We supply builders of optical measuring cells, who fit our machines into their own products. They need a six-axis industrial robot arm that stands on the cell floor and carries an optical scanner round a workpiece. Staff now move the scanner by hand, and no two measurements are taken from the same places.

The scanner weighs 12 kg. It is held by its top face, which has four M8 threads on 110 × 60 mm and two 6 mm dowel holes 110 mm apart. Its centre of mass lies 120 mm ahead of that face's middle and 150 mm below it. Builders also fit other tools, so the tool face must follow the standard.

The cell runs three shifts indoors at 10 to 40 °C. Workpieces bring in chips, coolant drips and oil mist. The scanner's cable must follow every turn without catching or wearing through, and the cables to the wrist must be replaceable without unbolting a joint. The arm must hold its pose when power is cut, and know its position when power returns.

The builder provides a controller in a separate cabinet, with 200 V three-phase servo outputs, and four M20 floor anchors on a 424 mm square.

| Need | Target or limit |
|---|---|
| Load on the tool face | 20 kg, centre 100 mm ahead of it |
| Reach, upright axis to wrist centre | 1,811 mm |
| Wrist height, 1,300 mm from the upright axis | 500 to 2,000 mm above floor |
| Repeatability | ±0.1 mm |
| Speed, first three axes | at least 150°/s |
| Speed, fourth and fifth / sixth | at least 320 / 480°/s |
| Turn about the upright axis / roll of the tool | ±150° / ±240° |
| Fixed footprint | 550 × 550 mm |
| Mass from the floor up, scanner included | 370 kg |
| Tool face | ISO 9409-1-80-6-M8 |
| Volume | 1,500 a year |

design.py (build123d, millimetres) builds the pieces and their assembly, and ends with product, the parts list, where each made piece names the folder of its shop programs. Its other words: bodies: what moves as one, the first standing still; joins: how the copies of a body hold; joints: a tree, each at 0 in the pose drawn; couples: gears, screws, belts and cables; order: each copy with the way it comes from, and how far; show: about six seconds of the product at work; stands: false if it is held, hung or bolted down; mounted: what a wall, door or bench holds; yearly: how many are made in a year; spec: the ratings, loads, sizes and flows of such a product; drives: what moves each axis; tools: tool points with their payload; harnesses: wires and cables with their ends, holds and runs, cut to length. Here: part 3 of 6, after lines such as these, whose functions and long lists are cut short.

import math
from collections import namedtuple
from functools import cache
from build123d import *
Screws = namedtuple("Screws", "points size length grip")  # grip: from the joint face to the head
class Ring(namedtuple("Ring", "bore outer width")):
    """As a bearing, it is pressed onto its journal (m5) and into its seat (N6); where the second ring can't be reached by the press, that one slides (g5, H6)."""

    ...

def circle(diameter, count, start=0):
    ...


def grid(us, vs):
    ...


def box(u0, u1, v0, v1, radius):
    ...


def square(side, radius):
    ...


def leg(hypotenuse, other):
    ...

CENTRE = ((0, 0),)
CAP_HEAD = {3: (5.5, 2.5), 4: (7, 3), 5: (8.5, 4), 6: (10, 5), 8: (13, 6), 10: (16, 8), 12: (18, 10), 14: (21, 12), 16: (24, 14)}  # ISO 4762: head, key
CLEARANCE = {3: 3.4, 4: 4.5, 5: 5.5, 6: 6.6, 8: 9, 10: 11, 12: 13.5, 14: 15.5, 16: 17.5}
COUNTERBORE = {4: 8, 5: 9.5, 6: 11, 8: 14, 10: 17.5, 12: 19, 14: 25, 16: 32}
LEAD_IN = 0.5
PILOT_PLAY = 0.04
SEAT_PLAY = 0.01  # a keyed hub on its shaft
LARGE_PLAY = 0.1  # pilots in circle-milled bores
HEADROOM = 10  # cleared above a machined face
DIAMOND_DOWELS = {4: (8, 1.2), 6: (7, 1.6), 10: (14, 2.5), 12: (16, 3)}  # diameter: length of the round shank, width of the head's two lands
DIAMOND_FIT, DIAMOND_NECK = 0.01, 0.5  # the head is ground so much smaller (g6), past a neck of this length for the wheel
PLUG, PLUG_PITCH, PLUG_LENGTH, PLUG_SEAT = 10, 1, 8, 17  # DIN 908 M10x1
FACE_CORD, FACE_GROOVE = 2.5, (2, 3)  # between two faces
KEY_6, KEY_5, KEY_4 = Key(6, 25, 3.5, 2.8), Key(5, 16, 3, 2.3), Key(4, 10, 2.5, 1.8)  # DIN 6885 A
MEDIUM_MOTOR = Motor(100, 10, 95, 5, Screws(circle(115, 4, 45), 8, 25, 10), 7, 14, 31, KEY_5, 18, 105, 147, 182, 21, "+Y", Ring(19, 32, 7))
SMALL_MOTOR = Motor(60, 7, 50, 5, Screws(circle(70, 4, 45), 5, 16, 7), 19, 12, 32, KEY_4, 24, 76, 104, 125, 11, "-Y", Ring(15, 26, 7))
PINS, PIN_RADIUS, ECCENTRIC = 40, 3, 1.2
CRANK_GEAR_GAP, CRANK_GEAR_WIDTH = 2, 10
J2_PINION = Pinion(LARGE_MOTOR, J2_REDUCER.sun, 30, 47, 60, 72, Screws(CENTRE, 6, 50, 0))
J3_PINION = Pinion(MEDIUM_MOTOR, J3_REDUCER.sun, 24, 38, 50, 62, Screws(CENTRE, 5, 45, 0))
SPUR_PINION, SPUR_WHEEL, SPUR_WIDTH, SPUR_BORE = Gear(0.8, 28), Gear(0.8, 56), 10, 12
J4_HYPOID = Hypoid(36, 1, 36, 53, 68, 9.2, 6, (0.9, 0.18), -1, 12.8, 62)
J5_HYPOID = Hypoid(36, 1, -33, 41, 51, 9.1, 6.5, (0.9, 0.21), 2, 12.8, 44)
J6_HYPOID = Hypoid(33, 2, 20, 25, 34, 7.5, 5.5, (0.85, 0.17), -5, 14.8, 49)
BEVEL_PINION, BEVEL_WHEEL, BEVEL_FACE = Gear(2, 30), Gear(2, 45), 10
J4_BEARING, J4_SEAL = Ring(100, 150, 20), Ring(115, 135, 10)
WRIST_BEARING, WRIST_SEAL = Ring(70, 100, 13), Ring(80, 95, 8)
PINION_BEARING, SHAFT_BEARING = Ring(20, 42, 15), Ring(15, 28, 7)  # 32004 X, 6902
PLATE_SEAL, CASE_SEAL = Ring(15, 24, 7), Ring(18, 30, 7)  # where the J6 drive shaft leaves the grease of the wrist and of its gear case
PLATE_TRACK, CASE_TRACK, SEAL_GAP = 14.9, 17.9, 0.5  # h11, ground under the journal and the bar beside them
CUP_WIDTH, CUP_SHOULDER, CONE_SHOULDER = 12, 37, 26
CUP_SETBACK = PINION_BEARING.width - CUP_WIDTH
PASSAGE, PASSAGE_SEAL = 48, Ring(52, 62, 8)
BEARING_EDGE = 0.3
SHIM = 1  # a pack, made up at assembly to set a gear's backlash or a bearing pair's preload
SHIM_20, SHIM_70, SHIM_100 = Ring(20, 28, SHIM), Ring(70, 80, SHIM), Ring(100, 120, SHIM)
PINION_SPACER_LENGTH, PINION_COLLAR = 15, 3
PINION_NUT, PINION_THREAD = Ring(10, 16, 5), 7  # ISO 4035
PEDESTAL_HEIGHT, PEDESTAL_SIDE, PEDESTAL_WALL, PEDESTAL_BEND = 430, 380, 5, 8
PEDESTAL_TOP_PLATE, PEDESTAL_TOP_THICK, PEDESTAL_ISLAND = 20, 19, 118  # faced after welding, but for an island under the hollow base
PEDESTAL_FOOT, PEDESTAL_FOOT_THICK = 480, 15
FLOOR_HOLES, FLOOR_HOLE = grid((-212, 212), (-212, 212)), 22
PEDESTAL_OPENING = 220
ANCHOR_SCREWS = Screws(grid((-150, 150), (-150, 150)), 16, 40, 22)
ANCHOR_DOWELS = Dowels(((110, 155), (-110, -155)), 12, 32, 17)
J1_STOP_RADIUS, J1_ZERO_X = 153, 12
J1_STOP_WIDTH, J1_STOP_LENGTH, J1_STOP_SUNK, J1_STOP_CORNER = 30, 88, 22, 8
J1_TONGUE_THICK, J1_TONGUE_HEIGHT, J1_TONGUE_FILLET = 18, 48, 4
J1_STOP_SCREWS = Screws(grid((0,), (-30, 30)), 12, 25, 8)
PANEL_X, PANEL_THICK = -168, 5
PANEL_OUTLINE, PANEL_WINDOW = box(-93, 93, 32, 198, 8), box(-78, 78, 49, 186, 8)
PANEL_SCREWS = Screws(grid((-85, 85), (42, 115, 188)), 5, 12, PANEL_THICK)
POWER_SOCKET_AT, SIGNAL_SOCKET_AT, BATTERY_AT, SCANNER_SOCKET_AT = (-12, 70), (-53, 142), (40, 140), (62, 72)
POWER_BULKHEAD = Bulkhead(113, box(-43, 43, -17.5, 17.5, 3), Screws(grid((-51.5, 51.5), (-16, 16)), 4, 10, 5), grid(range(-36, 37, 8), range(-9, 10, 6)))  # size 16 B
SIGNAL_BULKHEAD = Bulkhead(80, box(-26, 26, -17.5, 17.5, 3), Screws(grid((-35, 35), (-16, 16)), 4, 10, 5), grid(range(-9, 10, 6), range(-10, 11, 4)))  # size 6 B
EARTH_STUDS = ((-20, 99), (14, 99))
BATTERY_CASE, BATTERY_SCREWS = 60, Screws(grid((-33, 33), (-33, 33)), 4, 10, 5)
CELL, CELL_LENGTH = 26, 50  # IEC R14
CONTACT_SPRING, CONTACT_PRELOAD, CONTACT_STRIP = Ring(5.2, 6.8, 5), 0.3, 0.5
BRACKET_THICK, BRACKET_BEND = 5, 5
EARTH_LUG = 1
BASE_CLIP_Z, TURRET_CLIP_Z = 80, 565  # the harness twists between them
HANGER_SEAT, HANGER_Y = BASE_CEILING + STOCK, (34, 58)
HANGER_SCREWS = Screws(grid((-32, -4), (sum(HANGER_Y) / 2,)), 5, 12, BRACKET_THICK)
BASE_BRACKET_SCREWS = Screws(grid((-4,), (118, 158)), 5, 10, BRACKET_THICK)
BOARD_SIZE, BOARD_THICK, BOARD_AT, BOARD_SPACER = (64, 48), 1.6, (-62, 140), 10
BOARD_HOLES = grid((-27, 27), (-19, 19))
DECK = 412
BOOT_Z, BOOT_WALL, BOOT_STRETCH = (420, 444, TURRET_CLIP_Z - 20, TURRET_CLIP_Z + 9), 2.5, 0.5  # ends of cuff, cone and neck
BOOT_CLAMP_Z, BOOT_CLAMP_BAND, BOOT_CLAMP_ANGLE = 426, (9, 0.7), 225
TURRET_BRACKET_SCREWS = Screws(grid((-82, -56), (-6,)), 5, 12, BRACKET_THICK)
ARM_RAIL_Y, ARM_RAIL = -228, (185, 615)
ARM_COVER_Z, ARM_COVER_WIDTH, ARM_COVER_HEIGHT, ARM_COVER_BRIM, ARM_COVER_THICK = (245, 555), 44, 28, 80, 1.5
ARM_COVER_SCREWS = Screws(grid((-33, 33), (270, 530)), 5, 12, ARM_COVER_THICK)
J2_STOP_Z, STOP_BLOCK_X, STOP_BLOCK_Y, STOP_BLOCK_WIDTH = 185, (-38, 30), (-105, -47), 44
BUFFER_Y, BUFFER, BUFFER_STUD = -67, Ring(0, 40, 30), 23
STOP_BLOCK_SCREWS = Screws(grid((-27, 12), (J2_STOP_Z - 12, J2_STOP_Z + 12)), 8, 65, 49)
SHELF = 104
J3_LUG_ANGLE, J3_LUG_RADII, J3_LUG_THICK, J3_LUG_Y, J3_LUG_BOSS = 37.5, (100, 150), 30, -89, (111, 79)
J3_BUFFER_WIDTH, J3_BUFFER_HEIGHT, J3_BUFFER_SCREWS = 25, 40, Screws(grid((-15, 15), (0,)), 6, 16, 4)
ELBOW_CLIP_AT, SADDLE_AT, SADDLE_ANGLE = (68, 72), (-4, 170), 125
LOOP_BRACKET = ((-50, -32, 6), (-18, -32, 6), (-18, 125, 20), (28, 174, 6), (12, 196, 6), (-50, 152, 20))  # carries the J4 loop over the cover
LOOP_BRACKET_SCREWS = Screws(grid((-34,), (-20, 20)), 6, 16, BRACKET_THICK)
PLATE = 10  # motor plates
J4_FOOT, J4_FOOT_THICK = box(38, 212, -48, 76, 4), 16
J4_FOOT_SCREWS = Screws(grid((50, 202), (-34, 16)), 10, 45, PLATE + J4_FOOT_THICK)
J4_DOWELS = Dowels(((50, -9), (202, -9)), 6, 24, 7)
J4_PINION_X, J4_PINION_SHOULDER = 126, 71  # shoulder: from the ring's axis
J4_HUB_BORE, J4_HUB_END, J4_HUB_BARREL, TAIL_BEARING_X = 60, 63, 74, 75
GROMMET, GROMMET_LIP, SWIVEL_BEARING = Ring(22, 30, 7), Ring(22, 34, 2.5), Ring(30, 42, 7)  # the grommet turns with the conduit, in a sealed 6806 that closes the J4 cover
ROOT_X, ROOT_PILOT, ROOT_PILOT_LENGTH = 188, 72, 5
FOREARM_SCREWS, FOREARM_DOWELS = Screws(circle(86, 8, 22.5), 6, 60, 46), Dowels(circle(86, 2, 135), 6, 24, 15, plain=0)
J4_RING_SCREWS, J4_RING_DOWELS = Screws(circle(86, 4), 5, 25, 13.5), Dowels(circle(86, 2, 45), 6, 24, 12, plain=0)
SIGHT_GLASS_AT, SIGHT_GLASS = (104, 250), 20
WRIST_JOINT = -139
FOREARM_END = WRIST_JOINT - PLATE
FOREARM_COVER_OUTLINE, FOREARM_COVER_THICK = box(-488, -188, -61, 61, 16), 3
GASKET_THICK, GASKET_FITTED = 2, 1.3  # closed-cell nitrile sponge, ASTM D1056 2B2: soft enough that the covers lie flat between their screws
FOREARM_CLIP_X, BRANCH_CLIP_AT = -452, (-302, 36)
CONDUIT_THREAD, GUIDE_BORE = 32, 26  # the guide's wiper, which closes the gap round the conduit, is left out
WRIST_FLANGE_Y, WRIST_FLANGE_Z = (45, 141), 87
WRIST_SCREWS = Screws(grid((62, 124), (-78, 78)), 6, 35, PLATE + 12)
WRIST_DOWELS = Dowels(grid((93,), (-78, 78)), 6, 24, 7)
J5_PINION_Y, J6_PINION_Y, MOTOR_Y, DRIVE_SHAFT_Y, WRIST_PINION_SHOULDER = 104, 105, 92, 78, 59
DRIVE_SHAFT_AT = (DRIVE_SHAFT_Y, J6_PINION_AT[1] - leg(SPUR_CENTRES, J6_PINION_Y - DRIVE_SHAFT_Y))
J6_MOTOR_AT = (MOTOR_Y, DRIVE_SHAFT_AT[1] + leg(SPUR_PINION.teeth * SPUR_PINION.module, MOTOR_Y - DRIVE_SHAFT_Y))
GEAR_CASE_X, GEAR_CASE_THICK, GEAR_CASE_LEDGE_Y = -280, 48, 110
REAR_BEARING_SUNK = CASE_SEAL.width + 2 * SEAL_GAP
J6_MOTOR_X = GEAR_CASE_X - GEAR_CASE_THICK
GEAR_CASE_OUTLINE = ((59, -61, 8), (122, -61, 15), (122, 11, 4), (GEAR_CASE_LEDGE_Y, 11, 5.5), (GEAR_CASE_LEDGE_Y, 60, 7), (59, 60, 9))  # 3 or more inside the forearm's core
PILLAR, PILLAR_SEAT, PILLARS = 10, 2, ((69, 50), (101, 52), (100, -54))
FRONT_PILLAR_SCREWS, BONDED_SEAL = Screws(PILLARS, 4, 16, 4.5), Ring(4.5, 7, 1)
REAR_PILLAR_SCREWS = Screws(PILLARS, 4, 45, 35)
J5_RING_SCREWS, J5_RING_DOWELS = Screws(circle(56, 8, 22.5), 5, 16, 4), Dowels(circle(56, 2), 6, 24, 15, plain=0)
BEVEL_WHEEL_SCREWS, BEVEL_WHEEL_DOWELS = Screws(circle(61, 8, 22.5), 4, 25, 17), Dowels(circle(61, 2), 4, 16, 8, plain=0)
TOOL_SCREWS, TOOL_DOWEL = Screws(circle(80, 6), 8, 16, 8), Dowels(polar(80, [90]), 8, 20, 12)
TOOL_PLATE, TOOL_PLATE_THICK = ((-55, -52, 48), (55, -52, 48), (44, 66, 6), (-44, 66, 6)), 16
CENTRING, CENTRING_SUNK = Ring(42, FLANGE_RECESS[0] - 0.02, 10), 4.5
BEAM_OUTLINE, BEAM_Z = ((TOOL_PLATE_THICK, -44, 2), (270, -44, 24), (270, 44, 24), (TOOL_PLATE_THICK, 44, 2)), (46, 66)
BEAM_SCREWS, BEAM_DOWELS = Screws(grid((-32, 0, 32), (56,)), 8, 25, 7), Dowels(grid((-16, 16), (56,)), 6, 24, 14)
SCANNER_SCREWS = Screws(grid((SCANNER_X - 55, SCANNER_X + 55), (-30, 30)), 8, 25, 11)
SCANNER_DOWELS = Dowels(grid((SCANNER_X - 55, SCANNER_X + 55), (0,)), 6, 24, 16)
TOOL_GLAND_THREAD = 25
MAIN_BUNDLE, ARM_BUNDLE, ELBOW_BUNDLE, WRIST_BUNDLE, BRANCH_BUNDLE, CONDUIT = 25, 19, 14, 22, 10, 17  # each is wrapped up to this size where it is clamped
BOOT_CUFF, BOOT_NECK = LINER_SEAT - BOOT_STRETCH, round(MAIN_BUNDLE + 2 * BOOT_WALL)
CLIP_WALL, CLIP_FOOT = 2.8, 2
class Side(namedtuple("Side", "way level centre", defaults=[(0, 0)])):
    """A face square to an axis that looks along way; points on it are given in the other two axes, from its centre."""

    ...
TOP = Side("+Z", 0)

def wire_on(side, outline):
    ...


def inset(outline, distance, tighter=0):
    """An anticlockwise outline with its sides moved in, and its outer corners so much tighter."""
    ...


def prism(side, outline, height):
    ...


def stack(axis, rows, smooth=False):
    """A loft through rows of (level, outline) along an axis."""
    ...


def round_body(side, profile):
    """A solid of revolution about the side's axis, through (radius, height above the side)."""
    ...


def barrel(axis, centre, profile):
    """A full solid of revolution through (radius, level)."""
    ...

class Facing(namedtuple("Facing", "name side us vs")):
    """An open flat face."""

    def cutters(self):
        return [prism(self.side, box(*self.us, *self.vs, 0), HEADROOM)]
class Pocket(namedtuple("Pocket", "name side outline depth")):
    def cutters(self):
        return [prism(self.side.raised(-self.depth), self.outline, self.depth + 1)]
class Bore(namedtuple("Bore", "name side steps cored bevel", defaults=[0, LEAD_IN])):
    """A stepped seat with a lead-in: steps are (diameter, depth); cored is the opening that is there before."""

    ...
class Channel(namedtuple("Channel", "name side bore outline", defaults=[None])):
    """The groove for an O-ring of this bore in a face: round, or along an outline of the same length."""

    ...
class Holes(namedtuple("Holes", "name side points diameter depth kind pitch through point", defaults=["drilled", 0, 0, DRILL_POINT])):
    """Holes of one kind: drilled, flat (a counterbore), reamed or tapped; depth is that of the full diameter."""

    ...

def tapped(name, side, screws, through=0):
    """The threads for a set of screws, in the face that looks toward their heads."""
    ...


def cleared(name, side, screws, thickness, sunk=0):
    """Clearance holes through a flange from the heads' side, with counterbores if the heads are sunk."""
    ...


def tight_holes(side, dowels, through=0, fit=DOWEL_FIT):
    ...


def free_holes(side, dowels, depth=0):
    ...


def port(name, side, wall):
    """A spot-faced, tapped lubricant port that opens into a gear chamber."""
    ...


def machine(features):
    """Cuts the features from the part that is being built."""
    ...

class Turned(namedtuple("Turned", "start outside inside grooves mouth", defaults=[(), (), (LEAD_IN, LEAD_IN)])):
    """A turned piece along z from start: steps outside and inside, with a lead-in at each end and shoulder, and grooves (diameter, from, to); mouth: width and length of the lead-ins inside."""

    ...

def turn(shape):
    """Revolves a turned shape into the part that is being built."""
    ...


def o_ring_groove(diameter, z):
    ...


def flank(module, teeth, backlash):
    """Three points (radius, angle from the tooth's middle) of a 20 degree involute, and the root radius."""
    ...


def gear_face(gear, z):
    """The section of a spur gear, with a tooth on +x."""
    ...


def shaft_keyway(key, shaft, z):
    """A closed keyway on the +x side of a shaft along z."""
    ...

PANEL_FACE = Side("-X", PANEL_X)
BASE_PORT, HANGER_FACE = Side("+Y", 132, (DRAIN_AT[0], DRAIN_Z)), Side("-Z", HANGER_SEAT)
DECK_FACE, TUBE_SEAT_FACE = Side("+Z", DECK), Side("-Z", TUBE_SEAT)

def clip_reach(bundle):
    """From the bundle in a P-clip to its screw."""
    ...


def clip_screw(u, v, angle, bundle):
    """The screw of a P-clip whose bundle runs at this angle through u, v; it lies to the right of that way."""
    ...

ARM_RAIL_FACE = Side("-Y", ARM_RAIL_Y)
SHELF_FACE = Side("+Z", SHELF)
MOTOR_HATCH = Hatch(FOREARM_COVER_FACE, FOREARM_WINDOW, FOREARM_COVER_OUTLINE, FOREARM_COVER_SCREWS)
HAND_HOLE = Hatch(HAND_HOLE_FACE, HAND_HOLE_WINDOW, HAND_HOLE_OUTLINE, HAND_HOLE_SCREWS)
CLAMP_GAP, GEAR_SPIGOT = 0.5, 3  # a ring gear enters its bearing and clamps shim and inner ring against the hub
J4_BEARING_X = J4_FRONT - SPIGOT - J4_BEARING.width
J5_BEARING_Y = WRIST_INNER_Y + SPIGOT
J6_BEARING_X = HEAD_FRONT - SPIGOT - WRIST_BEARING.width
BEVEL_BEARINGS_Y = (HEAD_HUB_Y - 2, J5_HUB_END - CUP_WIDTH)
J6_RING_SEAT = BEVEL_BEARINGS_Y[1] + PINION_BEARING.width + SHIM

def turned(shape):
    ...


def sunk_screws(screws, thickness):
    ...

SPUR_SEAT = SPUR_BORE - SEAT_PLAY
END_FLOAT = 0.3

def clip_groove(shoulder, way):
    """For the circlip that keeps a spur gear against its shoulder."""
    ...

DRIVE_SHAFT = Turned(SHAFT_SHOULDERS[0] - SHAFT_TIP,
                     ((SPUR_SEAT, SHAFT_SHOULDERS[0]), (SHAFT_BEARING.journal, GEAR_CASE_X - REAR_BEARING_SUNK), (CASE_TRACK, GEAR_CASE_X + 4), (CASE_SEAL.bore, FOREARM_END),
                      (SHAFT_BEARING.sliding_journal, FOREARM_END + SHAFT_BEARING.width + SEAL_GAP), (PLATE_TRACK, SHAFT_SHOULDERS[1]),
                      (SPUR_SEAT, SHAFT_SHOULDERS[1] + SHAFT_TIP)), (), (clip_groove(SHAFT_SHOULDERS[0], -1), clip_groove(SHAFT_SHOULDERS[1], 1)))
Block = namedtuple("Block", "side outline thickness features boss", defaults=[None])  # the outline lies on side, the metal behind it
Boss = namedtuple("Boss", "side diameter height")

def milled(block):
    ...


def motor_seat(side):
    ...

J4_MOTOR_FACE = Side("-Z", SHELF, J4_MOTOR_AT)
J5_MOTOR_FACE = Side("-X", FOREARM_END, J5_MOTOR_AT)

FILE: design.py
J6_MOTOR_FACE = Side("-X", J6_MOTOR_X, J6_MOTOR_AT)
GEAR_CASE_FRONT, GEAR_CASE_LEDGE = Side("+X", GEAR_CASE_X), Side("+Y", GEAR_CASE_LEDGE_Y)
GEAR_CASE_PORTS = [Side("+Y", 119, (J6_MOTOR_X + SMALL_MOTOR.key_at, z)) for z in (-20, -40)]  # grease in and out, behind the forearm's cover
BRANCH_CLIP_SCREW = clip_screw(*BRANCH_CLIP_AT, 0, BRANCH_BUNDLE)
J4_PLATE_CHANNEL = Channel("O-ring groove", Side("+Z", SHELF + PLATE), 100, box(91, 163, -29, 69, 8))
J5_PLATE_CHANNEL = Channel("O-ring groove", Side("+X", WRIST_JOINT), 120, box(59, 136.5, -62, 64.5, 11.5))
FOREARM_CHANNEL = Channel("O-ring groove", Side("-X", FOREARM_END), 137, box(49.5, 135.5, -69.5, 69.5, 6))
SEAL_BOSS = Boss(Side("+X", WRIST_JOINT, DRIVE_SHAFT_AT), 29, 6)
J4_MOTOR_PLATE = Block(Side("-Z", SHELF), J4_FOOT, PLATE, [
    J4_PLATE_CHANNEL,
    *motor_seat(J4_MOTOR_FACE),
    *cleared("housing screws", Side("-Z", SHELF), J4_FOOT_SCREWS, PLATE),
    free_holes(Side("-Z", SHELF), J4_DOWELS, PLATE)])
J5_MOTOR_PLATE = Block(Side("-X", FOREARM_END), box(*WRIST_FLANGE_Y, -WRIST_FLANGE_Z, WRIST_FLANGE_Z, 3), PLATE, [
    J5_PLATE_CHANNEL,
    FOREARM_CHANNEL,
    *motor_seat(J5_MOTOR_FACE),
    Bore("bearing and seal seats", Side("-X", FOREARM_END, DRIVE_SHAFT_AT),
         ((SHAFT_BEARING.seat, SHAFT_BEARING.width), (PLATE_SEAL.outer, SHAFT_BEARING.width + SEAL_GAP + PLATE_SEAL.width), (21, PLATE + SEAL_BOSS.height + 1))),
    Holes("pillar seats", Side("-X", FOREARM_END), PILLARS, PILLAR + 0.1, PILLAR_SEAT, "flat"),
    *cleared("joint screws", Side("-X", FOREARM_END), WRIST_SCREWS, PLATE),
    free_holes(Side("-X", FOREARM_END), WRIST_DOWELS, PLATE),
    *cleared("pillar screws", Side("+X", WRIST_JOINT), FRONT_PILLAR_SCREWS, PLATE, PLATE - FRONT_PILLAR_SCREWS.grip)], SEAL_BOSS)
J6_GEAR_CASE = Block(GEAR_CASE_FRONT, GEAR_CASE_OUTLINE, GEAR_CASE_THICK, [
    Bore("seal and bearing seats, gear room", GEAR_CASE_FRONT._replace(centre=DRIVE_SHAFT_AT),
         ((CASE_SEAL.outer, CASE_SEAL.width), (SHAFT_BEARING.sliding_seat, REAR_BEARING_SUNK + SHAFT_BEARING.width + END_FLOAT), (26, GEAR_CASE_X - DRIVE_SHAFT.start + 1))),
    Holes("pillar seats", GEAR_CASE_FRONT, PILLARS, PILLAR + 0.1, PILLAR_SEAT, "flat"),
    Bore("motor pilot and gear room", J6_MOTOR_FACE, ((SMALL_MOTOR.pilot, 6), (28, 31), (15, 33))),
    tapped("motor screws", J6_MOTOR_FACE, SMALL_MOTOR.screws),
    *cleared("pillar screws", GEAR_CASE_FRONT, REAR_PILLAR_SCREWS, REAR_PILLAR_SCREWS.grip),
    Holes("pillar screws", Side("-X", J6_MOTOR_X), PILLARS, COUNTERBORE[REAR_PILLAR_SCREWS.size], GEAR_CASE_THICK - REAR_PILLAR_SCREWS.grip, "flat"),
    *port("grease inlet", GEAR_CASE_PORTS[0], 17),
    *port("grease outlet", GEAR_CASE_PORTS[1], 31),
    tapped("clip screw", GEAR_CASE_LEDGE, BRANCH_CLIP_SCREW)])
BUFFER_FACES = [Side(way, x, (BUFFER_Y, J2_STOP_Z)) for way, x in zip(("-X", "+X"), STOP_BLOCK_X)]
STOP_BLOCK_THICK = STOP_BLOCK_Y[1] - STOP_BLOCK_Y[0]
STOP_BLOCK = Block(Side("+Y", STOP_BLOCK_Y[1]), box(*STOP_BLOCK_X, J2_STOP_Z - STOP_BLOCK_WIDTH / 2, J2_STOP_Z + STOP_BLOCK_WIDTH / 2, 2), STOP_BLOCK_THICK, [
    *cleared("screws", Side("+Y", STOP_BLOCK_Y[1]), STOP_BLOCK_SCREWS, STOP_BLOCK_THICK, STOP_BLOCK_THICK - STOP_BLOCK_SCREWS.grip),
    *[tapped("buffer stud", side, Screws(CENTRE, 8, BUFFER_STUD, 0)) for side in BUFFER_FACES]])
J1_STOP_FOOT = Block(TOP.raised(J1_STOP_SUNK), box(-J1_STOP_WIDTH / 2, J1_STOP_WIDTH / 2, -J1_STOP_LENGTH / 2, J1_STOP_LENGTH / 2, J1_STOP_CORNER), J1_STOP_SUNK,
                     cleared("screws", TOP.raised(J1_STOP_SUNK), J1_STOP_SCREWS, J1_STOP_SUNK, J1_STOP_SUNK - J1_STOP_SCREWS.grip))
J1_TONGUE_FLANK = [(x, J1_TONGUE_THICK / 2 * (1 + x / J1_STOP_RADIUS)) for x in (-J1_STOP_WIDTH, J1_STOP_WIDTH)]  # it points at the axis, so that the two tongues meet flat
J1_STOP_SHOULDERS = [[(x, way * y, 0) for x, y in (*J1_TONGUE_FLANK, *grid((J1_STOP_WIDTH, -J1_STOP_WIDTH), (J1_STOP_LENGTH,)))] for way in (-1, 1)]
TOOL_PLATE_FRONT = Side("+X", TOOL_PLATE_THICK)
SCANNER_PLATE = Block(TOOL_PLATE_FRONT, TOOL_PLATE, TOOL_PLATE_THICK, [
    *cleared("flange screws", TOOL_PLATE_FRONT, TOOL_SCREWS, TOOL_PLATE_THICK, TOOL_PLATE_THICK - TOOL_SCREWS.grip),
    tight_holes(TOOL_PLATE_FRONT, TOOL_DOWEL, TOOL_PLATE_THICK),
    free_holes(TOOL_PLATE_FRONT, BEAM_DOWELS),
    Bore("centring ring seat", Side("-X", 0), ((CENTRING.seat, CENTRING_SUNK),), 22),
    Holes("gland", TOOL_PLATE_FRONT, CENTRE, TOOL_GLAND_THREAD, TOOL_PLATE_THICK + 4, "tapped", 1.5, TOOL_PLATE_THICK),
    *cleared("beam screws", Side("-X", 0), BEAM_SCREWS, TOOL_PLATE_THICK, TOOL_PLATE_THICK - BEAM_SCREWS.grip)])
BEAM_THICK = BEAM_Z[1] - BEAM_Z[0]
SCANNER_BEAM = Block(Side("+Z", BEAM_Z[1]), BEAM_OUTLINE, BEAM_THICK, [
    *[Pocket("lightening pocket", Side("+Z", BEAM_Z[1]), box(x0, x1, -34, 34, 12), 14) for x0, x1 in ((50, 120), (150, 230))],
    *cleared("scanner screws", Side("+Z", BEAM_Z[1]), SCANNER_SCREWS, BEAM_THICK, BEAM_THICK - SCANNER_SCREWS.grip),
    tight_holes(Side("+Z", BEAM_Z[1]), SCANNER_DOWELS, BEAM_THICK),
    tight_holes(TOOL_PLATE_FRONT.flipped(), BEAM_DOWELS),
    tapped("plate screws", TOOL_PLATE_FRONT.flipped(), BEAM_SCREWS)])


def make_j4_motor_plate():
    return milled(J4_MOTOR_PLATE)


def make_j5_motor_plate():
    return milled(J5_MOTOR_PLATE)


def make_j6_gear_case():
    return milled(J6_GEAR_CASE)


def make_stop_block():
    return milled(STOP_BLOCK)


def make_j1_stop():
    with BuildPart() as stop:
        extrude(Face(wire_on(TOP, J1_STOP_FOOT.outline)), J1_STOP_SUNK, dir=TOP.out)
        add(prism(J1_STOP_FOOT.side, J1_STOP_FOOT.outline, J1_TONGUE_HEIGHT))
        with BuildPart(mode=Mode.SUBTRACT) as shoulders:
            add([prism(J1_STOP_FOOT.side, outline, J1_TONGUE_HEIGHT) for outline in J1_STOP_SHOULDERS])
            fillet(shoulders.edges().group_by(Axis.Z)[0].sort_by(lambda edge: abs(edge.center().Y))[:2], J1_TONGUE_FILLET)
        machine(J1_STOP_FOOT.features)
    return stop.part


def make_scanner_plate():
    return milled(SCANNER_PLATE)


def make_scanner_beam():
    return milled(SCANNER_BEAM)


# ================================================================ sheet and plate

Strip = namedtuple("Strip", "side path thickness radius length")  # path: the corners of one face; the metal lies to its left


def bent(strip):
    """A strip of one thickness with round square bends, standing on its side."""
    points = [Vector(*p) for p in strip.path]
    ways = [(b - a).normalized() for a, b in zip(points, points[1:])]
    near, far = [], []
    for point, come, go in zip(points, [ways[0], *ways], [*ways, ways[-1]]):
        bend = round(come.cross(go).Z)
        across = point + Vector(-come.Y - go.Y, come.X + go.X) * strip.thickness / (1 + come.dot(go))
        near.append((point.X, point.Y, abs(bend) * strip.radius + (bend > 0) * strip.thickness))
        far.append((across.X, across.Y, abs(bend) * strip.radius + (bend < 0) * strip.thickness))
    return prism(strip.side, near + far[::-1], strip.length)


def pierce(side, points, diameter, depth):
    with Locations(*[side.place(*point) for point in points]):
        Hole(diameter / 2, depth)


PEDESTAL_HALF = PEDESTAL_SIDE / 2
PEDESTAL_SHELL = Strip(TOP, ((PEDESTAL_HALF, 0), (PEDESTAL_HALF, PEDESTAL_HALF), (-PEDESTAL_HALF, PEDESTAL_HALF), (-PEDESTAL_HALF, 0)),
                       PEDESTAL_WALL, PEDESTAL_BEND, PEDESTAL_HEIGHT - PEDESTAL_TOP_THICK - PEDESTAL_FOOT_THICK)
PEDESTAL_FACE = Side("+Z", PEDESTAL_TOP_THICK)
PEDESTAL_BANDS = ((-PEDESTAL_HALF - 2, -PEDESTAL_ISLAND), (PEDESTAL_ISLAND, PEDESTAL_HALF + 2))
PEDESTAL_MACHINING = [*[Facing("seat", PEDESTAL_FACE, (-PEDESTAL_HALF - 2, PEDESTAL_HALF + 2), band) for band in PEDESTAL_BANDS],
                      *[Facing("seat", PEDESTAL_FACE, band, (-PEDESTAL_ISLAND - 2, PEDESTAL_ISLAND + 2)) for band in PEDESTAL_BANDS],
                      tapped("anchor screws", PEDESTAL_FACE, ANCHOR_SCREWS, PEDESTAL_TOP_THICK), tight_holes(PEDESTAL_FACE, ANCHOR_DOWELS, PEDESTAL_TOP_THICK)]


def make_pedestal_shell():
    with BuildPart() as shell:
        add(bent(PEDESTAL_SHELL))
    return shell.part


def make_pedestal_foot():
    with BuildPart() as foot:
        with BuildSketch():
            RectangleRounded(PEDESTAL_FOOT, PEDESTAL_FOOT, PEDESTAL_FOOT_THICK)
            Circle(PEDESTAL_OPENING / 2, mode=Mode.SUBTRACT)
            with Locations(*FLOOR_HOLES):
                Circle(FLOOR_HOLE / 2, mode=Mode.SUBTRACT)
        extrude(amount=PEDESTAL_FOOT_THICK)
    return foot.part


def make_pedestal_top():
    with BuildPart() as top:
        with BuildSketch():
            RectangleRounded(PEDESTAL_SIDE, PEDESTAL_SIDE, PEDESTAL_BEND + PEDESTAL_WALL)
            Circle(PEDESTAL_OPENING / 2, mode=Mode.SUBTRACT)
        extrude(amount=PEDESTAL_TOP_PLATE)
        machine(PEDESTAL_MACHINING)
    return top.part


def shifted(points, centre):
    return tuple((u + centre[0], v + centre[1], *rest) for u, v, *rest in points)


def upright(points):
    return [(-v, u, *rest) for u, v, *rest in points]


PANEL_OUTSIDE = PANEL_FACE.raised(PANEL_THICK)
PANEL_CUTOUTS = (shifted(POWER_BULKHEAD.cutout, POWER_SOCKET_AT), shifted(upright(SIGNAL_BULKHEAD.cutout), SIGNAL_SOCKET_AT), shifted(square(BATTERY_CASE + 0.6, 12), BATTERY_AT))
SOCKET_SCREWS = BATTERY_SCREWS._replace(points=shifted(POWER_BULKHEAD.screws.points, POWER_SOCKET_AT) + shifted(upright(SIGNAL_BULKHEAD.screws.points), SIGNAL_SOCKET_AT)
                                        + shifted(BATTERY_SCREWS.points, BATTERY_AT))
EARTH_SCREWS = Screws(EARTH_STUDS, 5, 6, EARTH_LUG)
PANEL_THREADS = [*[tapped("screws", PANEL_OUTSIDE, screws._replace(length=0), PANEL_THICK) for screws in (SOCKET_SCREWS, BASE_BRACKET_SCREWS, EARTH_SCREWS)],
                 Holes("scanner socket", PANEL_OUTSIDE, (SCANNER_SOCKET_AT,), 16, PANEL_THICK + 4, "tapped", 1, PANEL_THICK)]


def make_connector_panel():
    with BuildPart() as panel:
        add(prism(PANEL_FACE, PANEL_OUTLINE, PANEL_THICK))
        add([prism(PANEL_FACE, cutout, PANEL_THICK) for cutout in PANEL_CUTOUTS], mode=Mode.SUBTRACT)
        pierce(PANEL_FACE, PANEL_SCREWS.points, CLEARANCE[5], PANEL_THICK + 1)
        machine(PANEL_THREADS)
    return panel.part


BOARD_FACE = Side("-Y", -20, BOARD_AT)
BASE_BRACKET = Strip(Side("+Z", BOARD_AT[1] - 30), ((PANEL_X, 4), (PANEL_X, BOARD_FACE.level), (BOARD_AT[0] + 36, BOARD_FACE.level)), BRACKET_THICK, BRACKET_BEND, 60)
BASE_BRACKET_HOLES = [tapped("board spacers", BOARD_FACE, Screws(BOARD_HOLES, 3, BRACKET_THICK, 0)), *cleared("panel screws", PANEL_FACE, BASE_BRACKET_SCREWS, BRACKET_THICK)]


def make_base_bracket():
    with BuildPart() as bracket:
        add(bent(BASE_BRACKET))
        machine(BASE_BRACKET_HOLES)
    return bracket.part


FLAG_HALF, MAST_WIDTH, MAST_FILLET = 15, 46, 10
BRACKET_Y = MAIN_BUNDLE / 2 + CLIP_WALL
HANGER_FLAG_Y = -30
HANGER = Strip(Side("+Y", HANGER_FLAG_Y), ((BRACKET_Y + BRACKET_THICK, BASE_CLIP_Z - FLAG_HALF), (BRACKET_Y + BRACKET_THICK, HANGER_SEAT), (-40, HANGER_SEAT)),
               BRACKET_THICK, BRACKET_BEND, HANGER_Y[1] - HANGER_FLAG_Y)  # holds the harness under the J1 axis, so that the panel comes off without it
BASE_CLIP_FACE = Side("-X", BRACKET_Y)
BASE_CLIP_SCREW = clip_screw(0, BASE_CLIP_Z, -90, MAIN_BUNDLE)._replace(length=8)
HANGER_THREADS = [tapped("clip screw", BASE_CLIP_FACE, BASE_CLIP_SCREW, BRACKET_THICK)]


def make_harness_hanger():
    with BuildPart() as hanger:
        add(bent(HANGER))
        add(prism(Side("+X", -50), box(HANGER_FLAG_Y - 20, HANGER_Y[0], BASE_CLIP_Z + FLAG_HALF, HANGER_SEAT + 20, MAST_FILLET), 80), mode=Mode.SUBTRACT)
        pierce(HANGER_FACE, HANGER_SCREWS.points, CLEARANCE[5], BRACKET_THICK + 1)
        machine(HANGER_THREADS)
    return hanger.part


TURRET_CLIP_FACE = Side("-Y", BOOT_NECK / 2 + CLIP_WALL)
MAST_Y = TURRET_CLIP_FACE.level + BRACKET_THICK
TURRET_BRACKET = Strip(Side("+X", -92), ((-16, DECK), (MAST_Y, DECK), (MAST_Y, TURRET_CLIP_Z + FLAG_HALF)), BRACKET_THICK, BRACKET_BEND, 106)
TURRET_CLIP_SCREW = clip_screw(0, TURRET_CLIP_Z, -90, BOOT_NECK)._replace(length=8)
TURRET_BRACKET_THREADS = [tapped("clip screw", TURRET_CLIP_FACE, TURRET_CLIP_SCREW, BRACKET_THICK)]


def make_turret_bracket():
    with BuildPart() as bracket:
        add(bent(TURRET_BRACKET))
        add(prism(Side("+Y", -20), box(TURRET_BRACKET.side.level + MAST_WIDTH, 60, DECK - 20, TURRET_CLIP_Z - FLAG_HALF, MAST_FILLET), 50), mode=Mode.SUBTRACT)
        pierce(DECK_FACE, TURRET_BRACKET_SCREWS.points, CLEARANCE[5], BRACKET_THICK + 1)
        machine(TURRET_BRACKET_THREADS)
    return bracket.part


SADDLE_SCREWS = Screws(shifted(circle(2 * clip_reach(WRIST_BUNDLE), 2, SADDLE_ANGLE - 90), SADDLE_AT), 5, 8, CLIP_FOOT)
SADDLE_FACE = SHELF_FACE.raised(BRACKET_THICK)
LOOP_BRACKET_THREADS = [tapped("saddle screws", SADDLE_FACE, SADDLE_SCREWS, BRACKET_THICK)]


def make_loop_bracket():
    with BuildPart() as bracket:
        add(prism(SHELF_FACE, LOOP_BRACKET, BRACKET_THICK))
        pierce(SHELF_FACE, LOOP_BRACKET_SCREWS.points, CLEARANCE[6], BRACKET_THICK + 1)
        machine(LOOP_BRACKET_THREADS)
    return bracket.part


HAT = ((ARM_COVER_BRIM / 2, ARM_RAIL_Y), (ARM_COVER_WIDTH / 2, ARM_RAIL_Y), (ARM_COVER_WIDTH / 2, ARM_RAIL_Y - ARM_COVER_HEIGHT))
ARM_COVER = Strip(Side("+Z", ARM_COVER_Z[0]), (*HAT, *((-x, y) for x, y in HAT[::-1])), ARM_COVER_THICK, ARM_COVER_THICK, ARM_COVER_Z[1] - ARM_COVER_Z[0])


def make_arm_cover():
    with BuildPart() as cover:
        add(bent(ARM_COVER))
        pierce(ARM_RAIL_FACE, ARM_COVER_SCREWS.points, CLEARANCE[5], ARM_COVER_THICK + 1)
    return cover.part


def hatch_cover(hatch):
    with BuildPart() as cover:
        add(prism(hatch.face.raised(GASKET_FITTED), hatch.outline, FOREARM_COVER_THICK))
        pierce(hatch.face, hatch.screws.points, CLEARANCE[hatch.screws.size], HEADROOM)
    return cover.part


def hatch_gasket(hatch):
    with BuildPart() as gasket:
        add(prism(hatch.face, hatch.outline, GASKET_THICK))
        add(prism(hatch.face, hatch.window, GASKET_THICK), mode=Mode.SUBTRACT)
        pierce(hatch.face, hatch.screws.points, CLEARANCE[hatch.screws.size], HEADROOM)
    return gasket.part


def make_forearm_cover():
    return hatch_cover(MOTOR_HATCH)


def make_forearm_gasket():
    return hatch_gasket(MOTOR_HATCH)


def make_hand_hole_cover():
    return hatch_cover(HAND_HOLE)


def make_hand_hole_gasket():
    return hatch_gasket(HAND_HOLE)


# ================================================================ bought: servo motors


def octagon(across, radius):
    return [(u, v, radius) for u, v in circle(across / math.cos(math.pi / 8), 8, 22.5)]


def rod(diameter, z0, z1, centre=(0, 0)):
    return Solid.make_cylinder(diameter / 2, z1 - z0, TOP.plane(*centre, z0))


def sockets(motor):
    """The mouths of the power and the encoder socket, and their widths."""
    y, width = (8, motor.plug) if motor is SMALL_MOTOR else (-5, 15)
    return [((motor.square / 2 + motor.plug / 2 + 1, y, -(motor.stator + motor.brake) / 2), motor.plug),
            ((0.42 * motor.square + width / 2 + 1, y, -motor.brake - width / 2 - 3), width)]


def socket_block(motor, mouth, width, root):
    x, y, z = mouth
    half = max(width / 2 + 1, 8)
    return prism(Side(motor.faces, y).flipped(), box(root, x + width / 2 + 1, z - half, z + half, 2), 0.85 * width)


def motor_stator(motor):
    with BuildPart() as stator:
        add(prism(TOP.flipped(), square(motor.square, motor.square / 12), motor.flange))
        add(prism(TOP.flipped(), octagon(motor.square - 0.6, 4), motor.stator))
        turn(Turned(0, ((motor.pilot - PILOT_PLAY, motor.pilot_height),), (), (o_ring_groove(motor.pilot, motor.pilot_height / 2),)))
        add([rod(motor.seal.bore + 0.06, -motor.stator, 0), rod(motor.seal.outer, motor.pilot_height - motor.seal.width, motor.pilot_height),
             rod(motor.square / 2 + 1, 8 - motor.stator, -motor.flange)], mode=Mode.SUBTRACT)
        pierce(TOP, motor.screws.points, CLEARANCE[motor.screws.size], motor.flange)
    return stator.part


def rotor_thread(motor):
    pinion = J3_PINION if motor is MEDIUM_MOTOR else J2_PINION
    return tapped("pinion screw", Side("+Z", motor.reach), pinion.screw._replace(grip=pinion.teeth_to - motor.reach))


def motor_rotor(motor):
    disc = -motor.stator - 10
    with BuildPart() as rotor:
        grooves = (clip_groove(motor.collar, 1),) if motor is SMALL_MOTOR else ()
        turn(Turned(-motor.brake - 6, ((motor.seal.bore, motor.collar), (motor.shaft - SEAT_PLAY, motor.reach)), (), grooves))
        add(rod(motor.square / 2, 8.1 - motor.stator, -motor.flange - 0.1))  # magnets
        add(rod(0.7 * motor.square, disc, disc + 4))  # brake disc
        add(rod(0.5 * motor.square, -motor.brake - 7, -motor.brake - 5))  # code disc
        machine([shaft_keyway(motor.key, motor.shaft, motor.key_at)] + [rotor_thread(motor)] * (motor is not SMALL_MOTOR))
    return rotor.part


def motor_brake(motor):
    disc = -motor.stator - 10
    with BuildPart() as brake:
        add(prism(Side("-Z", -motor.stator), octagon(motor.square - 2, 10), motor.brake - motor.stator))
        add(socket_block(motor, *sockets(motor)[0], 0.3 * motor.square))
        add([rod(motor.seal.bore + 2, -motor.brake, -motor.stator), rod(0.7 * motor.square + 2, disc - 0.2, disc + 4.2)], mode=Mode.SUBTRACT)
    return brake.part


def encoder_cap(motor):
    across = 0.84 * motor.square
    with BuildPart() as cap:
        add(stack("Z", [(-motor.length, octagon(across - 8, 8)), (3 - motor.length, octagon(across - 2, 8)), (-motor.brake, octagon(across, 8))]))
        add(socket_block(motor, *sockets(motor)[1], 0.25 * motor.square))
        add(rod(0.66 * motor.square, 3 - motor.length, -motor.brake), mode=Mode.SUBTRACT)
    return cap.part


def encoder_board(motor):
    z = -motor.brake - 11
    with BuildPart() as board:
        add(rod(0.66 * motor.square, z - 1.6, z))
        add(prism(Side("+Z", z, (0.2 * motor.square, 0)), square(8, 0), 3))  # reader
        add(prism(Side("-Z", z - 1.6), square(12, 0), 2))
    return board.part


# ================================================================ bought: cycloidal reducers


def disc_room(reducer):
    return round(0.34 * reducer.length), round(0.72 * reducer.length)


def main_bearing_levels(reducer):
    return reducer.flange[0] + 5, reducer.length - 10


def roller_track(radius, z, half):
    return round_body(TOP, [(radius - half, z), (radius, z - half), (radius + half, z), (radius, z + half)])


def reducer_bearing(reducer, play=0):
    with BuildPart() as bearing:
        add(roller_track(reducer.carrier / 2, 0, 3.5 + play))
    return bearing.part


def reducer_case(reducer):
    z0, z1 = disc_room(reducer)
    with BuildPart() as case:
        turn(Turned(reducer.flange[0], ((reducer.outer, reducer.flange[1]), (reducer.body - LARGE_PLAY, reducer.length - 4)),
                    ((reducer.carrier + 0.2, reducer.length - 4),), (o_ring_groove(reducer.body, reducer.flange[1] + 5),)))
        add([rod(reducer.pin_circle, z0, z1), *(Pos(0, 0, z) * reducer_bearing(reducer, 0.1) for z in main_bearing_levels(reducer))], mode=Mode.SUBTRACT)
        add([rod(2 * PIN_RADIUS, z0, z1, centre) for centre in circle(reducer.pin_circle, PINS)])
        thickness = reducer.flange[1] - reducer.flange[0]
        machine(cleared("screws", Side("-Z", reducer.flange[0]), reducer.case_screws, thickness, thickness - reducer.case_screws.grip))
        machine([free_holes(Side("+Z", reducer.flange[1]), reducer.case_dowel)])
    return case.part


def carrier_threads(reducer):
    return tapped("screws", TOP.flipped(), reducer.output_screws)


def carrier_channel(reducer):
    return Channel("O-ring groove", TOP.flipped(), reducer.o_ring)


def reducer_carrier(reducer):
    z0, z1 = disc_room(reducer)
    with BuildPart() as carrier:
        add([rod(reducer.carrier - LARGE_PLAY, 0, z0), rod(reducer.carrier - LARGE_PLAY, z1, reducer.length),
             *(rod(reducer.post, z0, z1, centre) for centre in reducer.output_screws.points)])
        add([rod(reducer.bore, 0, reducer.length), *(Pos(0, 0, z) * reducer_bearing(reducer) for z in main_bearing_levels(reducer)),
             *(rod(reducer.crank + 0.08, 6, reducer.length, centre) for centre in circle(reducer.crank_circle, 3))], mode=Mode.SUBTRACT)
        machine([carrier_threads(reducer), carrier_channel(reducer), tight_holes(TOP.flipped(), reducer.output_dowels)])
    return carrier.part


def reducer_crank(reducer):
    z0, z1 = disc_room(reducer)
    middle, gear = (z0 + z1) / 2, reducer.length + CRANK_GEAR_GAP
    with BuildPart() as crank:
        extrude(gear_face(reducer.planet, gear), CRANK_GEAR_WIDTH, dir=(0, 0, 1))
        add([rod(reducer.crank, 6.1, gear), rod(reducer.crank + 8, z0 + 0.1, middle - 0.1, (ECCENTRIC, 0)), rod(reducer.crank + 8, middle + 0.1, z1 - 0.1, (-ECCENTRIC, 0))])
    return crank.part


def reducer_disc(reducer, phase):
    """One of two lobed discs, half a turn of the cranks apart: phase is 1 or -1."""
    z0, z1 = disc_room(reducer)
    thickness, radius, throw = (z1 - z0) / 2, reducer.pin_circle / 2, phase * ECCENTRIC
    z = z0 + (phase < 0) * thickness + 0.1
    lobes = []
    for step in range(12 * (PINS - 1)):
        t = 2 * math.pi * step / (12 * (PINS - 1))
        pin, crank = Vector(math.cos(t), math.sin(t)), Vector(math.cos(PINS * t), math.sin(PINS * t))
        lobes.append(pin * radius - crank * throw - (pin * radius - crank * PINS * throw).normalized() * (PIN_RADIUS + 0.1) + Vector(0, 0, z))
    holes = [((0, 0), reducer.bore + 4), *((centre, reducer.crank + 8.1) for centre in circle(reducer.crank_circle, 3)),
             *((centre, reducer.post + 3) for centre in reducer.output_screws.points)]
    with BuildPart() as disc:
        rim = Wire([Edge.make_spline(lobes, periodic=True)])
        extrude(Face(rim, [Wire.make_circle(diameter / 2, TOP.plane(*centre, z)) for centre, diameter in holes]), thickness - 0.2, dir=(0, 0, 1))
    return disc.part


# ================================================================ bought: lapped gear pairs; the shop has no bevel generator

TIP_CLEARANCE = 0.3
SPLINE, SPLINE_COUNT = Ring(16, 20, 4), 6  # ISO 14
J6_RING_TOP, J6_RING_DISC = J6_PINION_Y - J6_HYPOID.tip - TIP_CLEARANCE, 4.2
END_WASHER, END_SCREW = Ring(8.4, 24, 2), Screws(CENTRE, 8, 16, 2)


def spline(z0, z1, play=0):
    half = (SPLINE.width - play) / 2
    rib = prism(Side("+Z", z0), box(0, SPLINE.outer, -half, half, 0), z1 - z0) & rod(SPLINE.outer - 10 * play, z0, z1)
    return [rod(SPLINE.bore - play, z0, z1), *(rib.rotate(Axis.Z, 360 * k / SPLINE_COUNT) for k in range(SPLINE_COUNT))]


def thread_pitch(hypoid):
    return 2 * math.pi * abs(hypoid.offset) / hypoid.teeth


def ring_teeth(hypoid):
    """The curved teeth of a ring gear, under a pinion whose axis lies in z = 0."""
    pitch, offset = thread_pitch(hypoid), hypoid.offset

    def section(width, z):
        flanks = []
        for side in (-1, 1):
            reaches = [-leg(r, offset) for r in (hypoid.inner + 0.2, (hypoid.inner + hypoid.outer) / 2, hypoid.outer - 0.2)]
            flanks.append([Vector(x, offset, z).rotate(Axis.Z, math.degrees((x - pitch * (1 + side * width) / 2) / offset)) for x in reaches][::side])
        one, other = flanks
        return Wire([Edge.make_three_point_arc(*one), Edge.make_line(one[2], other[0]), Edge.make_three_point_arc(*other), Edge.make_line(other[2], one[0])])

    tooth = Solid.make_loft([section(hypoid.widths[0], -hypoid.tip - 2 * TIP_CLEARANCE), section(hypoid.widths[1], -hypoid.root - TIP_CLEARANCE)], ruled=True)
    return [tooth.rotate(Axis.Z, 360 * k / hypoid.teeth) for k in range(hypoid.teeth)]


def make_j4_ring_gear():
    face, seat, web = -J4_HYPOID.tip - TIP_CLEARANCE, J4_PINION_X - J4_BEARING_X, J4_PINION_X - ROOT_X + FOREARM_SCREWS.grip
    bore, spigot = J4_HUB_BARREL / 2 + 0.1, J4_BEARING.bore / 2 - 0.02
    with BuildPart() as ring:
        add(round_body(TOP, [(bore, seat - GEAR_SPIGOT), (spigot, seat - GEAR_SPIGOT), (spigot, seat + SHIM), (58, seat + SHIM), (58, seat + 4), (J4_HYPOID.outer, seat + 4),
                             (J4_HYPOID.outer, face), (50, face), (50, web), (bore, web)]))
        add(ring_teeth(J4_HYPOID))
        pierce(TOP, FOREARM_SCREWS.points, CLEARANCE[6], 30)
        pierce(TOP, J4_RING_SCREWS.points, CLEARANCE[5], 30)
        machine([free_holes(Side("+Z", web), J4_RING_DOWELS, J4_RING_SCREWS.grip)])
    return ring.part


def make_j5_ring_gear():
    face, seat = -J5_HYPOID.tip - TIP_CLEARANCE, J5_BEARING_Y + WRIST_BEARING.width - J5_PINION_Y
    bore, spigot, recess = PINION_BEARING.outer / 2 + 1, WRIST_BEARING.bore / 2 - 0.02, J6_HYPOID.outer + 1.5
    web = J6_RING_TOP - J6_RING_DISC - 2 * TIP_CLEARANCE - J5_PINION_Y
    thickness = web - seat + GEAR_SPIGOT
    with BuildPart() as ring:
        add(round_body(TOP, [(bore, seat - GEAR_SPIGOT), (spigot, seat - GEAR_SPIGOT), (spigot, seat + SHIM), (40, seat + SHIM), (40, seat + 4), (J5_HYPOID.outer, seat + 4),
                             (J5_HYPOID.outer, face), (recess, face), (recess, web), (bore, web)]))
        add(ring_teeth(J5_HYPOID))
        machine([*cleared("screws", Side("+Z", web), J5_RING_SCREWS, thickness, thickness - J5_RING_SCREWS.grip), free_holes(Side("+Z", web), J5_RING_DOWELS, thickness)])
    return ring.part

def make_j6_ring_gear():
    face, seat = J6_RING_TOP - J6_PINION_Y, J6_RING_SEAT - J6_PINION_Y
    with BuildPart() as ring:
        add(barrel("Z", (0, 0), [(SHIM_20.outer / 2, seat), (SHIM_20.outer / 2, face - J6_RING_DISC), (J6_HYPOID.outer, face - J6_RING_DISC), (J6_HYPOID.outer, face)]))
        add(ring_teeth(J6_HYPOID))
        add(spline(seat, face), mode=Mode.SUBTRACT)
    return ring.part


def hypoid_pinion(hypoid, shoulder, gear):
    """Along z toward the ring's axis at z = 0; shoulder and gear are where its first bearing and its spur wheel begin."""
    tip, tail = (-leg(r, hypoid.offset) for r in (hypoid.inner, hypoid.outer + 3))
    lead, collar, nut = math.copysign(thread_pitch(hypoid) * hypoid.starts, hypoid.offset), SHIM + PINION_COLLAR - shoulder, -gear - SPUR_WIDTH
    start = Plane.XY.offset(tail).rotated((0, 0, 360 * tail / lead - 90 + hypoid.phase))
    if hypoid.starts == 1:
        thread = Wire.make_circle((hypoid.tip + hypoid.root) / 2, start.shift_origin(start.from_local_coords(((hypoid.tip - hypoid.root) / 2, 0))))
    else:
        thread = Wire([Edge.make_ellipse(hypoid.tip, hypoid.root, start)])
    with BuildPart() as pinion:
        turn(Turned(nut - PINION_THREAD, ((PINION_NUT.bore, nut + CLAMP_GAP), (SPUR_SEAT, CLAMP_GAP - gear), (PINION_BEARING.sliding_journal, -shoulder - PINION_BEARING.width),
                                          (PINION_BEARING.journal, SHIM - shoulder), (CONE_SHOULDER, collar))))
        add(barrel("Z", (0, 0), [(CONE_SHOULDER / 2 - 1, collar), (hypoid.shank / 2, -hypoid.flare), (hypoid.shank / 2, tail)]))
        machine([shaft_keyway(KEY_4, SPUR_BORE, -gear - SPUR_WIDTH / 2)])
        add(Solid.extrude_linear_with_rotation(Face(thread), (0, 0, tail), (0, 0, tip - tail), 360 * (tip - tail) / lead))
    return pinion.part


def bevel_gear(gear, mate):
    """The toothed cone of a bevel gear along z, with its apex at the origin."""
    radius, height = gear.module * gear.teeth / 2, mate.module * mate.teeth / 2
    cone = math.hypot(radius, height)
    cosine, sine, toe = height / cone, radius / cone, 1 - BEVEL_FACE / cone
    points, root = flank(gear.module, gear.teeth / cosine, gear.backlash * gear.module)

    def heel(r, angle, scale=1):
        rise = r * math.cos(angle) - radius / cosine
        return Vector(radius + rise * cosine, r * math.sin(angle), height - rise * sine) * scale

    side = [(root - 1, points[0][1]), *points]
    tooth = Solid.make_loft([Wire.make_polygon([heel(r, -a, scale) for r, a in side] + [heel(r, a, scale) for r, a in side[::-1]]) for scale in (toe + 0.004, 0.996)], ruled=True)
    small, large, back = heel(root, 0, toe), heel(root, 0), heel(root - 2, 0)
    return [barrel("Z", (0, 0), [(p.X, p.Z) for p in (small, large, back)]), *(tooth.rotate(Axis.Z, 360 * k / gear.teeth) for k in range(gear.teeth))]


BEVEL_SHANK = Turned(44, ((CONE_SHOULDER, BEVEL_BEARINGS_Y[0] - SHIM), (PINION_BEARING.journal, BEVEL_BEARINGS_Y[0] + PINION_BEARING.width),
                          (PINION_BEARING.sliding_journal, J6_RING_SEAT - CLAMP_GAP)))
BEVEL_SHAFT_END = J6_RING_TOP - 0.5
BEVEL_SHAFT_THREAD = tapped("end screw", Side("+Z", BEVEL_SHAFT_END), END_SCREW)


def make_bevel_pinion():
    with BuildPart() as pinion:
        turn(BEVEL_SHANK)
        add(spline(BEVEL_SHANK.end, BEVEL_SHAFT_END, 2 * SEAT_PLAY))
        machine([BEVEL_SHAFT_THREAD])
        add(bevel_gear(BEVEL_PINION, BEVEL_WHEEL))
    return pinion.part


def make_bevel_wheel():
    end = J6_BEARING_X + GEAR_SPIGOT
    with BuildPart() as wheel:
        turn(Turned(31.5, ((80, J6_BEARING_X - SHIM), (WRIST_BEARING.bore - PILOT_PLAY, end))))
        add(bevel_gear(BEVEL_WHEEL, BEVEL_PINION))
        add([rod(PASSAGE_SEAL.bore + 0.2, 0, end), rod(68.5, 0, end - BEVEL_WHEEL_SCREWS.grip)], mode=Mode.SUBTRACT)
        pierce(TOP, BEVEL_WHEEL_SCREWS.points, CLEARANCE[4], end)
        machine([free_holes(Side("+Z", end), BEVEL_WHEEL_DOWELS)])
    return wheel.part


# ================================================================ bought: standard parts


def hexagon(across, z0, z1):
    return prism(Side("+Z", z0), [(u, v, 0) for u, v in circle(across / math.cos(math.pi / 6), 6)], z1 - z0)


def make_screw(size, length):
    head, key = CAP_HEAD[size]
    with BuildPart() as screw:
        add(barrel("Z", (0, 0), [(size / 2 - 0.5, -length), (size / 2, 0.5 - length), (size / 2, 0), (head / 2, 0), (head / 2, 0.9 * size), (head / 2 - 0.09 * size, size)]))
        add(hexagon(key, 0.45 * size, size), mode=Mode.SUBTRACT)
    return screw.part


def make_nut():
    with BuildPart() as nut:
        add(hexagon(PINION_NUT.outer, 0, PINION_NUT.width))
        Hole(PINION_NUT.bore / 2)
    return nut.part


def plain_ring(size):
    with BuildPart() as ring:
        add(rod(size.outer, 0, size.width))
        Hole(size.bore / 2)
    return ring.part


def make_shim(size):
    return plain_ring(Ring(size.bore + 0.1, size.outer - 0.1, size.width))


def make_dowel(diameter, length):
    return turned(Turned(0, ((diameter, length),)))


def make_diamond_dowel(diameter, length):
    """Its head is relieved along x."""
    shank, land = DIAMOND_DOWELS[diameter]
    crest, waist = leg(diameter - DIAMOND_FIT, land) / 2, 0.35 * diameter
    relief = ((land / 2, -diameter), (land / 2, -crest), (waist, 0), (land / 2, crest), (land / 2, diameter), (diameter, 0))
    with BuildPart() as dowel:
        turn(Turned(0, ((diameter, shank), (diameter - 2 * LEAD_IN, shank + DIAMOND_NECK), (diameter - DIAMOND_FIT, length))))
        add([prism(TOP.raised(shank + DIAMOND_NECK), [(way * u, v, 0) for u, v in relief], length) for way in (-1, 1)], mode=Mode.SUBTRACT)
    return dowel.part


def make_grommet():
    lip = GROMMET_LIP.width
    return turned(Turned(-lip, ((GROMMET_LIP.outer, 0), (GROMMET.outer, GROMMET.width), (GROMMET_LIP.outer, GROMMET.width + lip)), ((GROMMET.bore, GROMMET.width + lip),)))


def make_key(size):
    with BuildPart() as key:
        with BuildSketch():
            SlotOverall(size.length, size.width)
        extrude(amount=size.width)
    return key.part


def make_circlip(size):
    with BuildPart() as clip:
        with BuildSketch():
            Circle(size.outer / 2)
            Circle(size.bore / 2, mode=Mode.SUBTRACT)
            Rectangle(3 * size.width, size.outer, align=(Align.CENTER, Align.MAX), mode=Mode.SUBTRACT)
        extrude(amount=size.width)
    return clip.part


def bearing_ring(size, inner):
    """One ring of a rolling bearing; the balls or rollers are a ridge on the inner ring."""
    pitch, half, middle = (size.bore + size.outer) / 4, min((size.outer - size.bore) * 0.11, 0.3 * size.width), size.width / 2
    if inner:
        seat, rim, track = size.bore / 2, pitch - half / 2, [(pitch, middle - half), (pitch + half, middle), (pitch, middle + half)]
        track = [(rim, middle - half), *track, (rim, middle + half)]
    else:
        seat, rim = size.outer / 2, pitch + half / 2 + 0.1
        track = [(rim, middle - half / 2), (rim + half / 2, middle), (rim, middle + half / 2)]
    face = seat + math.copysign(BEARING_EDGE, rim - seat)
    with BuildPart() as ring:
        add(round_body(TOP, [(seat, BEARING_EDGE), (face, 0), (rim, 0), *track, (rim, size.width), (face, size.width), (seat, size.width - BEARING_EDGE)]))
    return ring.part


def tapered_ring(inner):
    """The cone of a tapered roller bearing, with its rollers as one body, or its cup; the cone's back lies at z = 0."""
    bore, outer, width, edge = PINION_BEARING.bore / 2, PINION_BEARING.outer / 2, PINION_BEARING.width, BEARING_EDGE
    mouth, throat = 19.3, 16.4
    cone = [(bore, edge), (bore + edge, 0), (15.5, 0), (15.5, 2), (mouth - 0.05, CUP_SETBACK), (throat + (mouth - throat) / CUP_WIDTH - 0.05, width - 1),
            (CONE_SHOULDER / 2, width - 1), (CONE_SHOULDER / 2, width), (bore + edge, width), (bore, width - edge)]
    cup = [(mouth, CUP_SETBACK), (outer, CUP_SETBACK), (outer, width - edge), (outer - edge, width), (throat, width)]
    with BuildPart() as ring:
        add(round_body(TOP, cone if inner else cup))
    return ring.part


def make_lip_seal(size):
    r, h, w = size.bore / 2, (size.outer - size.bore) / 2, size.width
    section = [(0.93, 0), (1, 0.1), (1, 0.9), (0.93, 1), (0.72, 1), (0.72, 0.28), (0.36, 0.28), (0.36, 0.88), (0.23, 0.95), (0, 0.72), (0.2, 0.28), (0.22, 0)]
    with BuildPart() as seal:
        add(round_body(TOP, [(r + a * h, b * w) for a, b in section]))
    return seal.part


def make_o_ring(bore, cord):
    with BuildPart() as ring:
        Torus((bore + cord) / 2, cord / 2)
    return ring.part


def laid_o_ring(channel):
    line = channel.line(channel.middle)
    with BuildPart() as ring:
        with BuildSketch(Plane(line @ 0, z_dir=line % 0)):
            Circle(FACE_CORD / 2)
        sweep(path=line)
    return ring.part


def make_plug():
    with BuildPart() as plug:
        turn(Turned(-PLUG_LENGTH, ((PLUG, 0), (14, 3))))
        add(hexagon(5, -2, 3), mode=Mode.SUBTRACT)
    return plug.part


def make_sight_glass():
    with BuildPart() as glass:
        add([rod(SIGHT_GLASS, -10, 0), hexagon(24, 0, 6)])
        add(rod(16, 3, 6), mode=Mode.SUBTRACT)
    return glass.part


def make_buffer():
    with BuildPart() as buffer:
        add([rod(BUFFER.outer, 0, BUFFER.width), rod(8, -BUFFER_STUD, 0)])
        fillet(buffer.edges().sort_by(Axis.Z)[-1], 6)
    return buffer.part


def make_j3_buffer():
    with BuildPart() as buffer:
        with BuildSketch():
            RectangleRounded(J3_LUG_RADII[1] - J3_LUG_RADII[0], J3_BUFFER_WIDTH, 2)
        extrude(amount=J3_BUFFER_HEIGHT)
        machine(sunk_screws(J3_BUFFER_SCREWS, J3_BUFFER_HEIGHT))
    return buffer.part


def make_p_clip(bundle, feet=1):
    """A cushioned clamp; with two feet it is a saddle."""
    with BuildPart() as clip:
        with BuildSketch(Plane.XZ):
            Rectangle(feet * (clip_reach(bundle) + 6), CLIP_FOOT, align=(Align.MIN if feet == 1 else Align.CENTER, Align.MIN))
            with Locations((0, bundle / 2 + CLIP_WALL)):
                Circle(bundle / 2 + CLIP_WALL)
                Circle(bundle / 2, mode=Mode.SUBTRACT)
        extrude(amount=6, both=True)
        pierce(TOP, circle(2 * clip_reach(bundle), feet), 5.3, CLIP_FOOT)
    return clip.part


def make_boot_clamp():
    (width, band), radius = BOOT_CLAMP_BAND, BOOT_CUFF / 2 + BOOT_WALL
    with BuildPart() as clamp:
        add([rod(2 * (radius + band), 0, width), prism(TOP.raised(-1), box(radius, radius + 10, -9, 9, 2), width + 2)])
        add(Side("+Y", 9).place(radius + 5.5, width / 2) * hexagon(7, 0, 6))  # worm screw
        add(rod(2 * radius, 0, width), mode=Mode.SUBTRACT)
    return clamp.part


def make_gland(thread, bore):
    with BuildPart() as gland:
        add([barrel("Z", (0, 0), [(thread / 2, -10), (thread / 2, thread - 2), (thread / 2 - 2, thread)]), hexagon(thread + 4, 0, 4), hexagon(thread + 4, 8, thread - 3)])
        Hole(bore / 2)
    return gland.part


def make_conduit_guide():
    with BuildPart() as guide:
        add([rod(CONDUIT_THREAD, -10, 0), hexagon(CONDUIT_THREAD + 6, 0, 5)])
        Hole(GUIDE_BORE / 2)
        fillet(guide.edges().filter_by(GeomType.CIRCLE).sort_by(Axis.Z)[-1], 5)  # the bell mouth that the conduit bends over
    return guide.part


def make_bulkhead_connector(size):
    half = size.length / 2
    with BuildPart() as connector:
        add([prism(TOP, box(-half, half, -21.5, 21.5, 4), size.screws.grip), prism(TOP, box(10 - half, half - 10, -21, 21, 5), 29), prism(TOP.flipped(), inset(size.cutout, 0.5), 6)])
        add(prism(Side("+Z", 14), box(-14, 14, -25, 25, 2), 8))  # locking lever
        add(prism(Side("+Z", 16), size.cutout, 14), mode=Mode.SUBTRACT)
        add([rod(2.5, 16, 25, centre) for centre in size.contacts])
        add(prism(Side("+Z", 16), box(half - 17, half - 16, -4, 4, 0), 12))  # the earth contact, which leads
        pierce(TOP, size.screws.points, CLEARANCE[4], size.screws.grip)
    return connector.part


def make_scanner_socket():
    with BuildPart() as socket:
        add([rod(16, -10, 0), hexagon(18, 0, 4), rod(14, 4, 14)])
        add(rod(11, 6, 14), mode=Mode.SUBTRACT)
    return socket.part


CELL_ROWS = (-14, 14)
CELL_PLACES, CELL_FLOOR = grid(CELL_ROWS, CELL_ROWS), BATTERY_SCREWS.grip - CELL_LENGTH
CASE_BACK = CELL_FLOOR - CONTACT_SPRING.width - 2
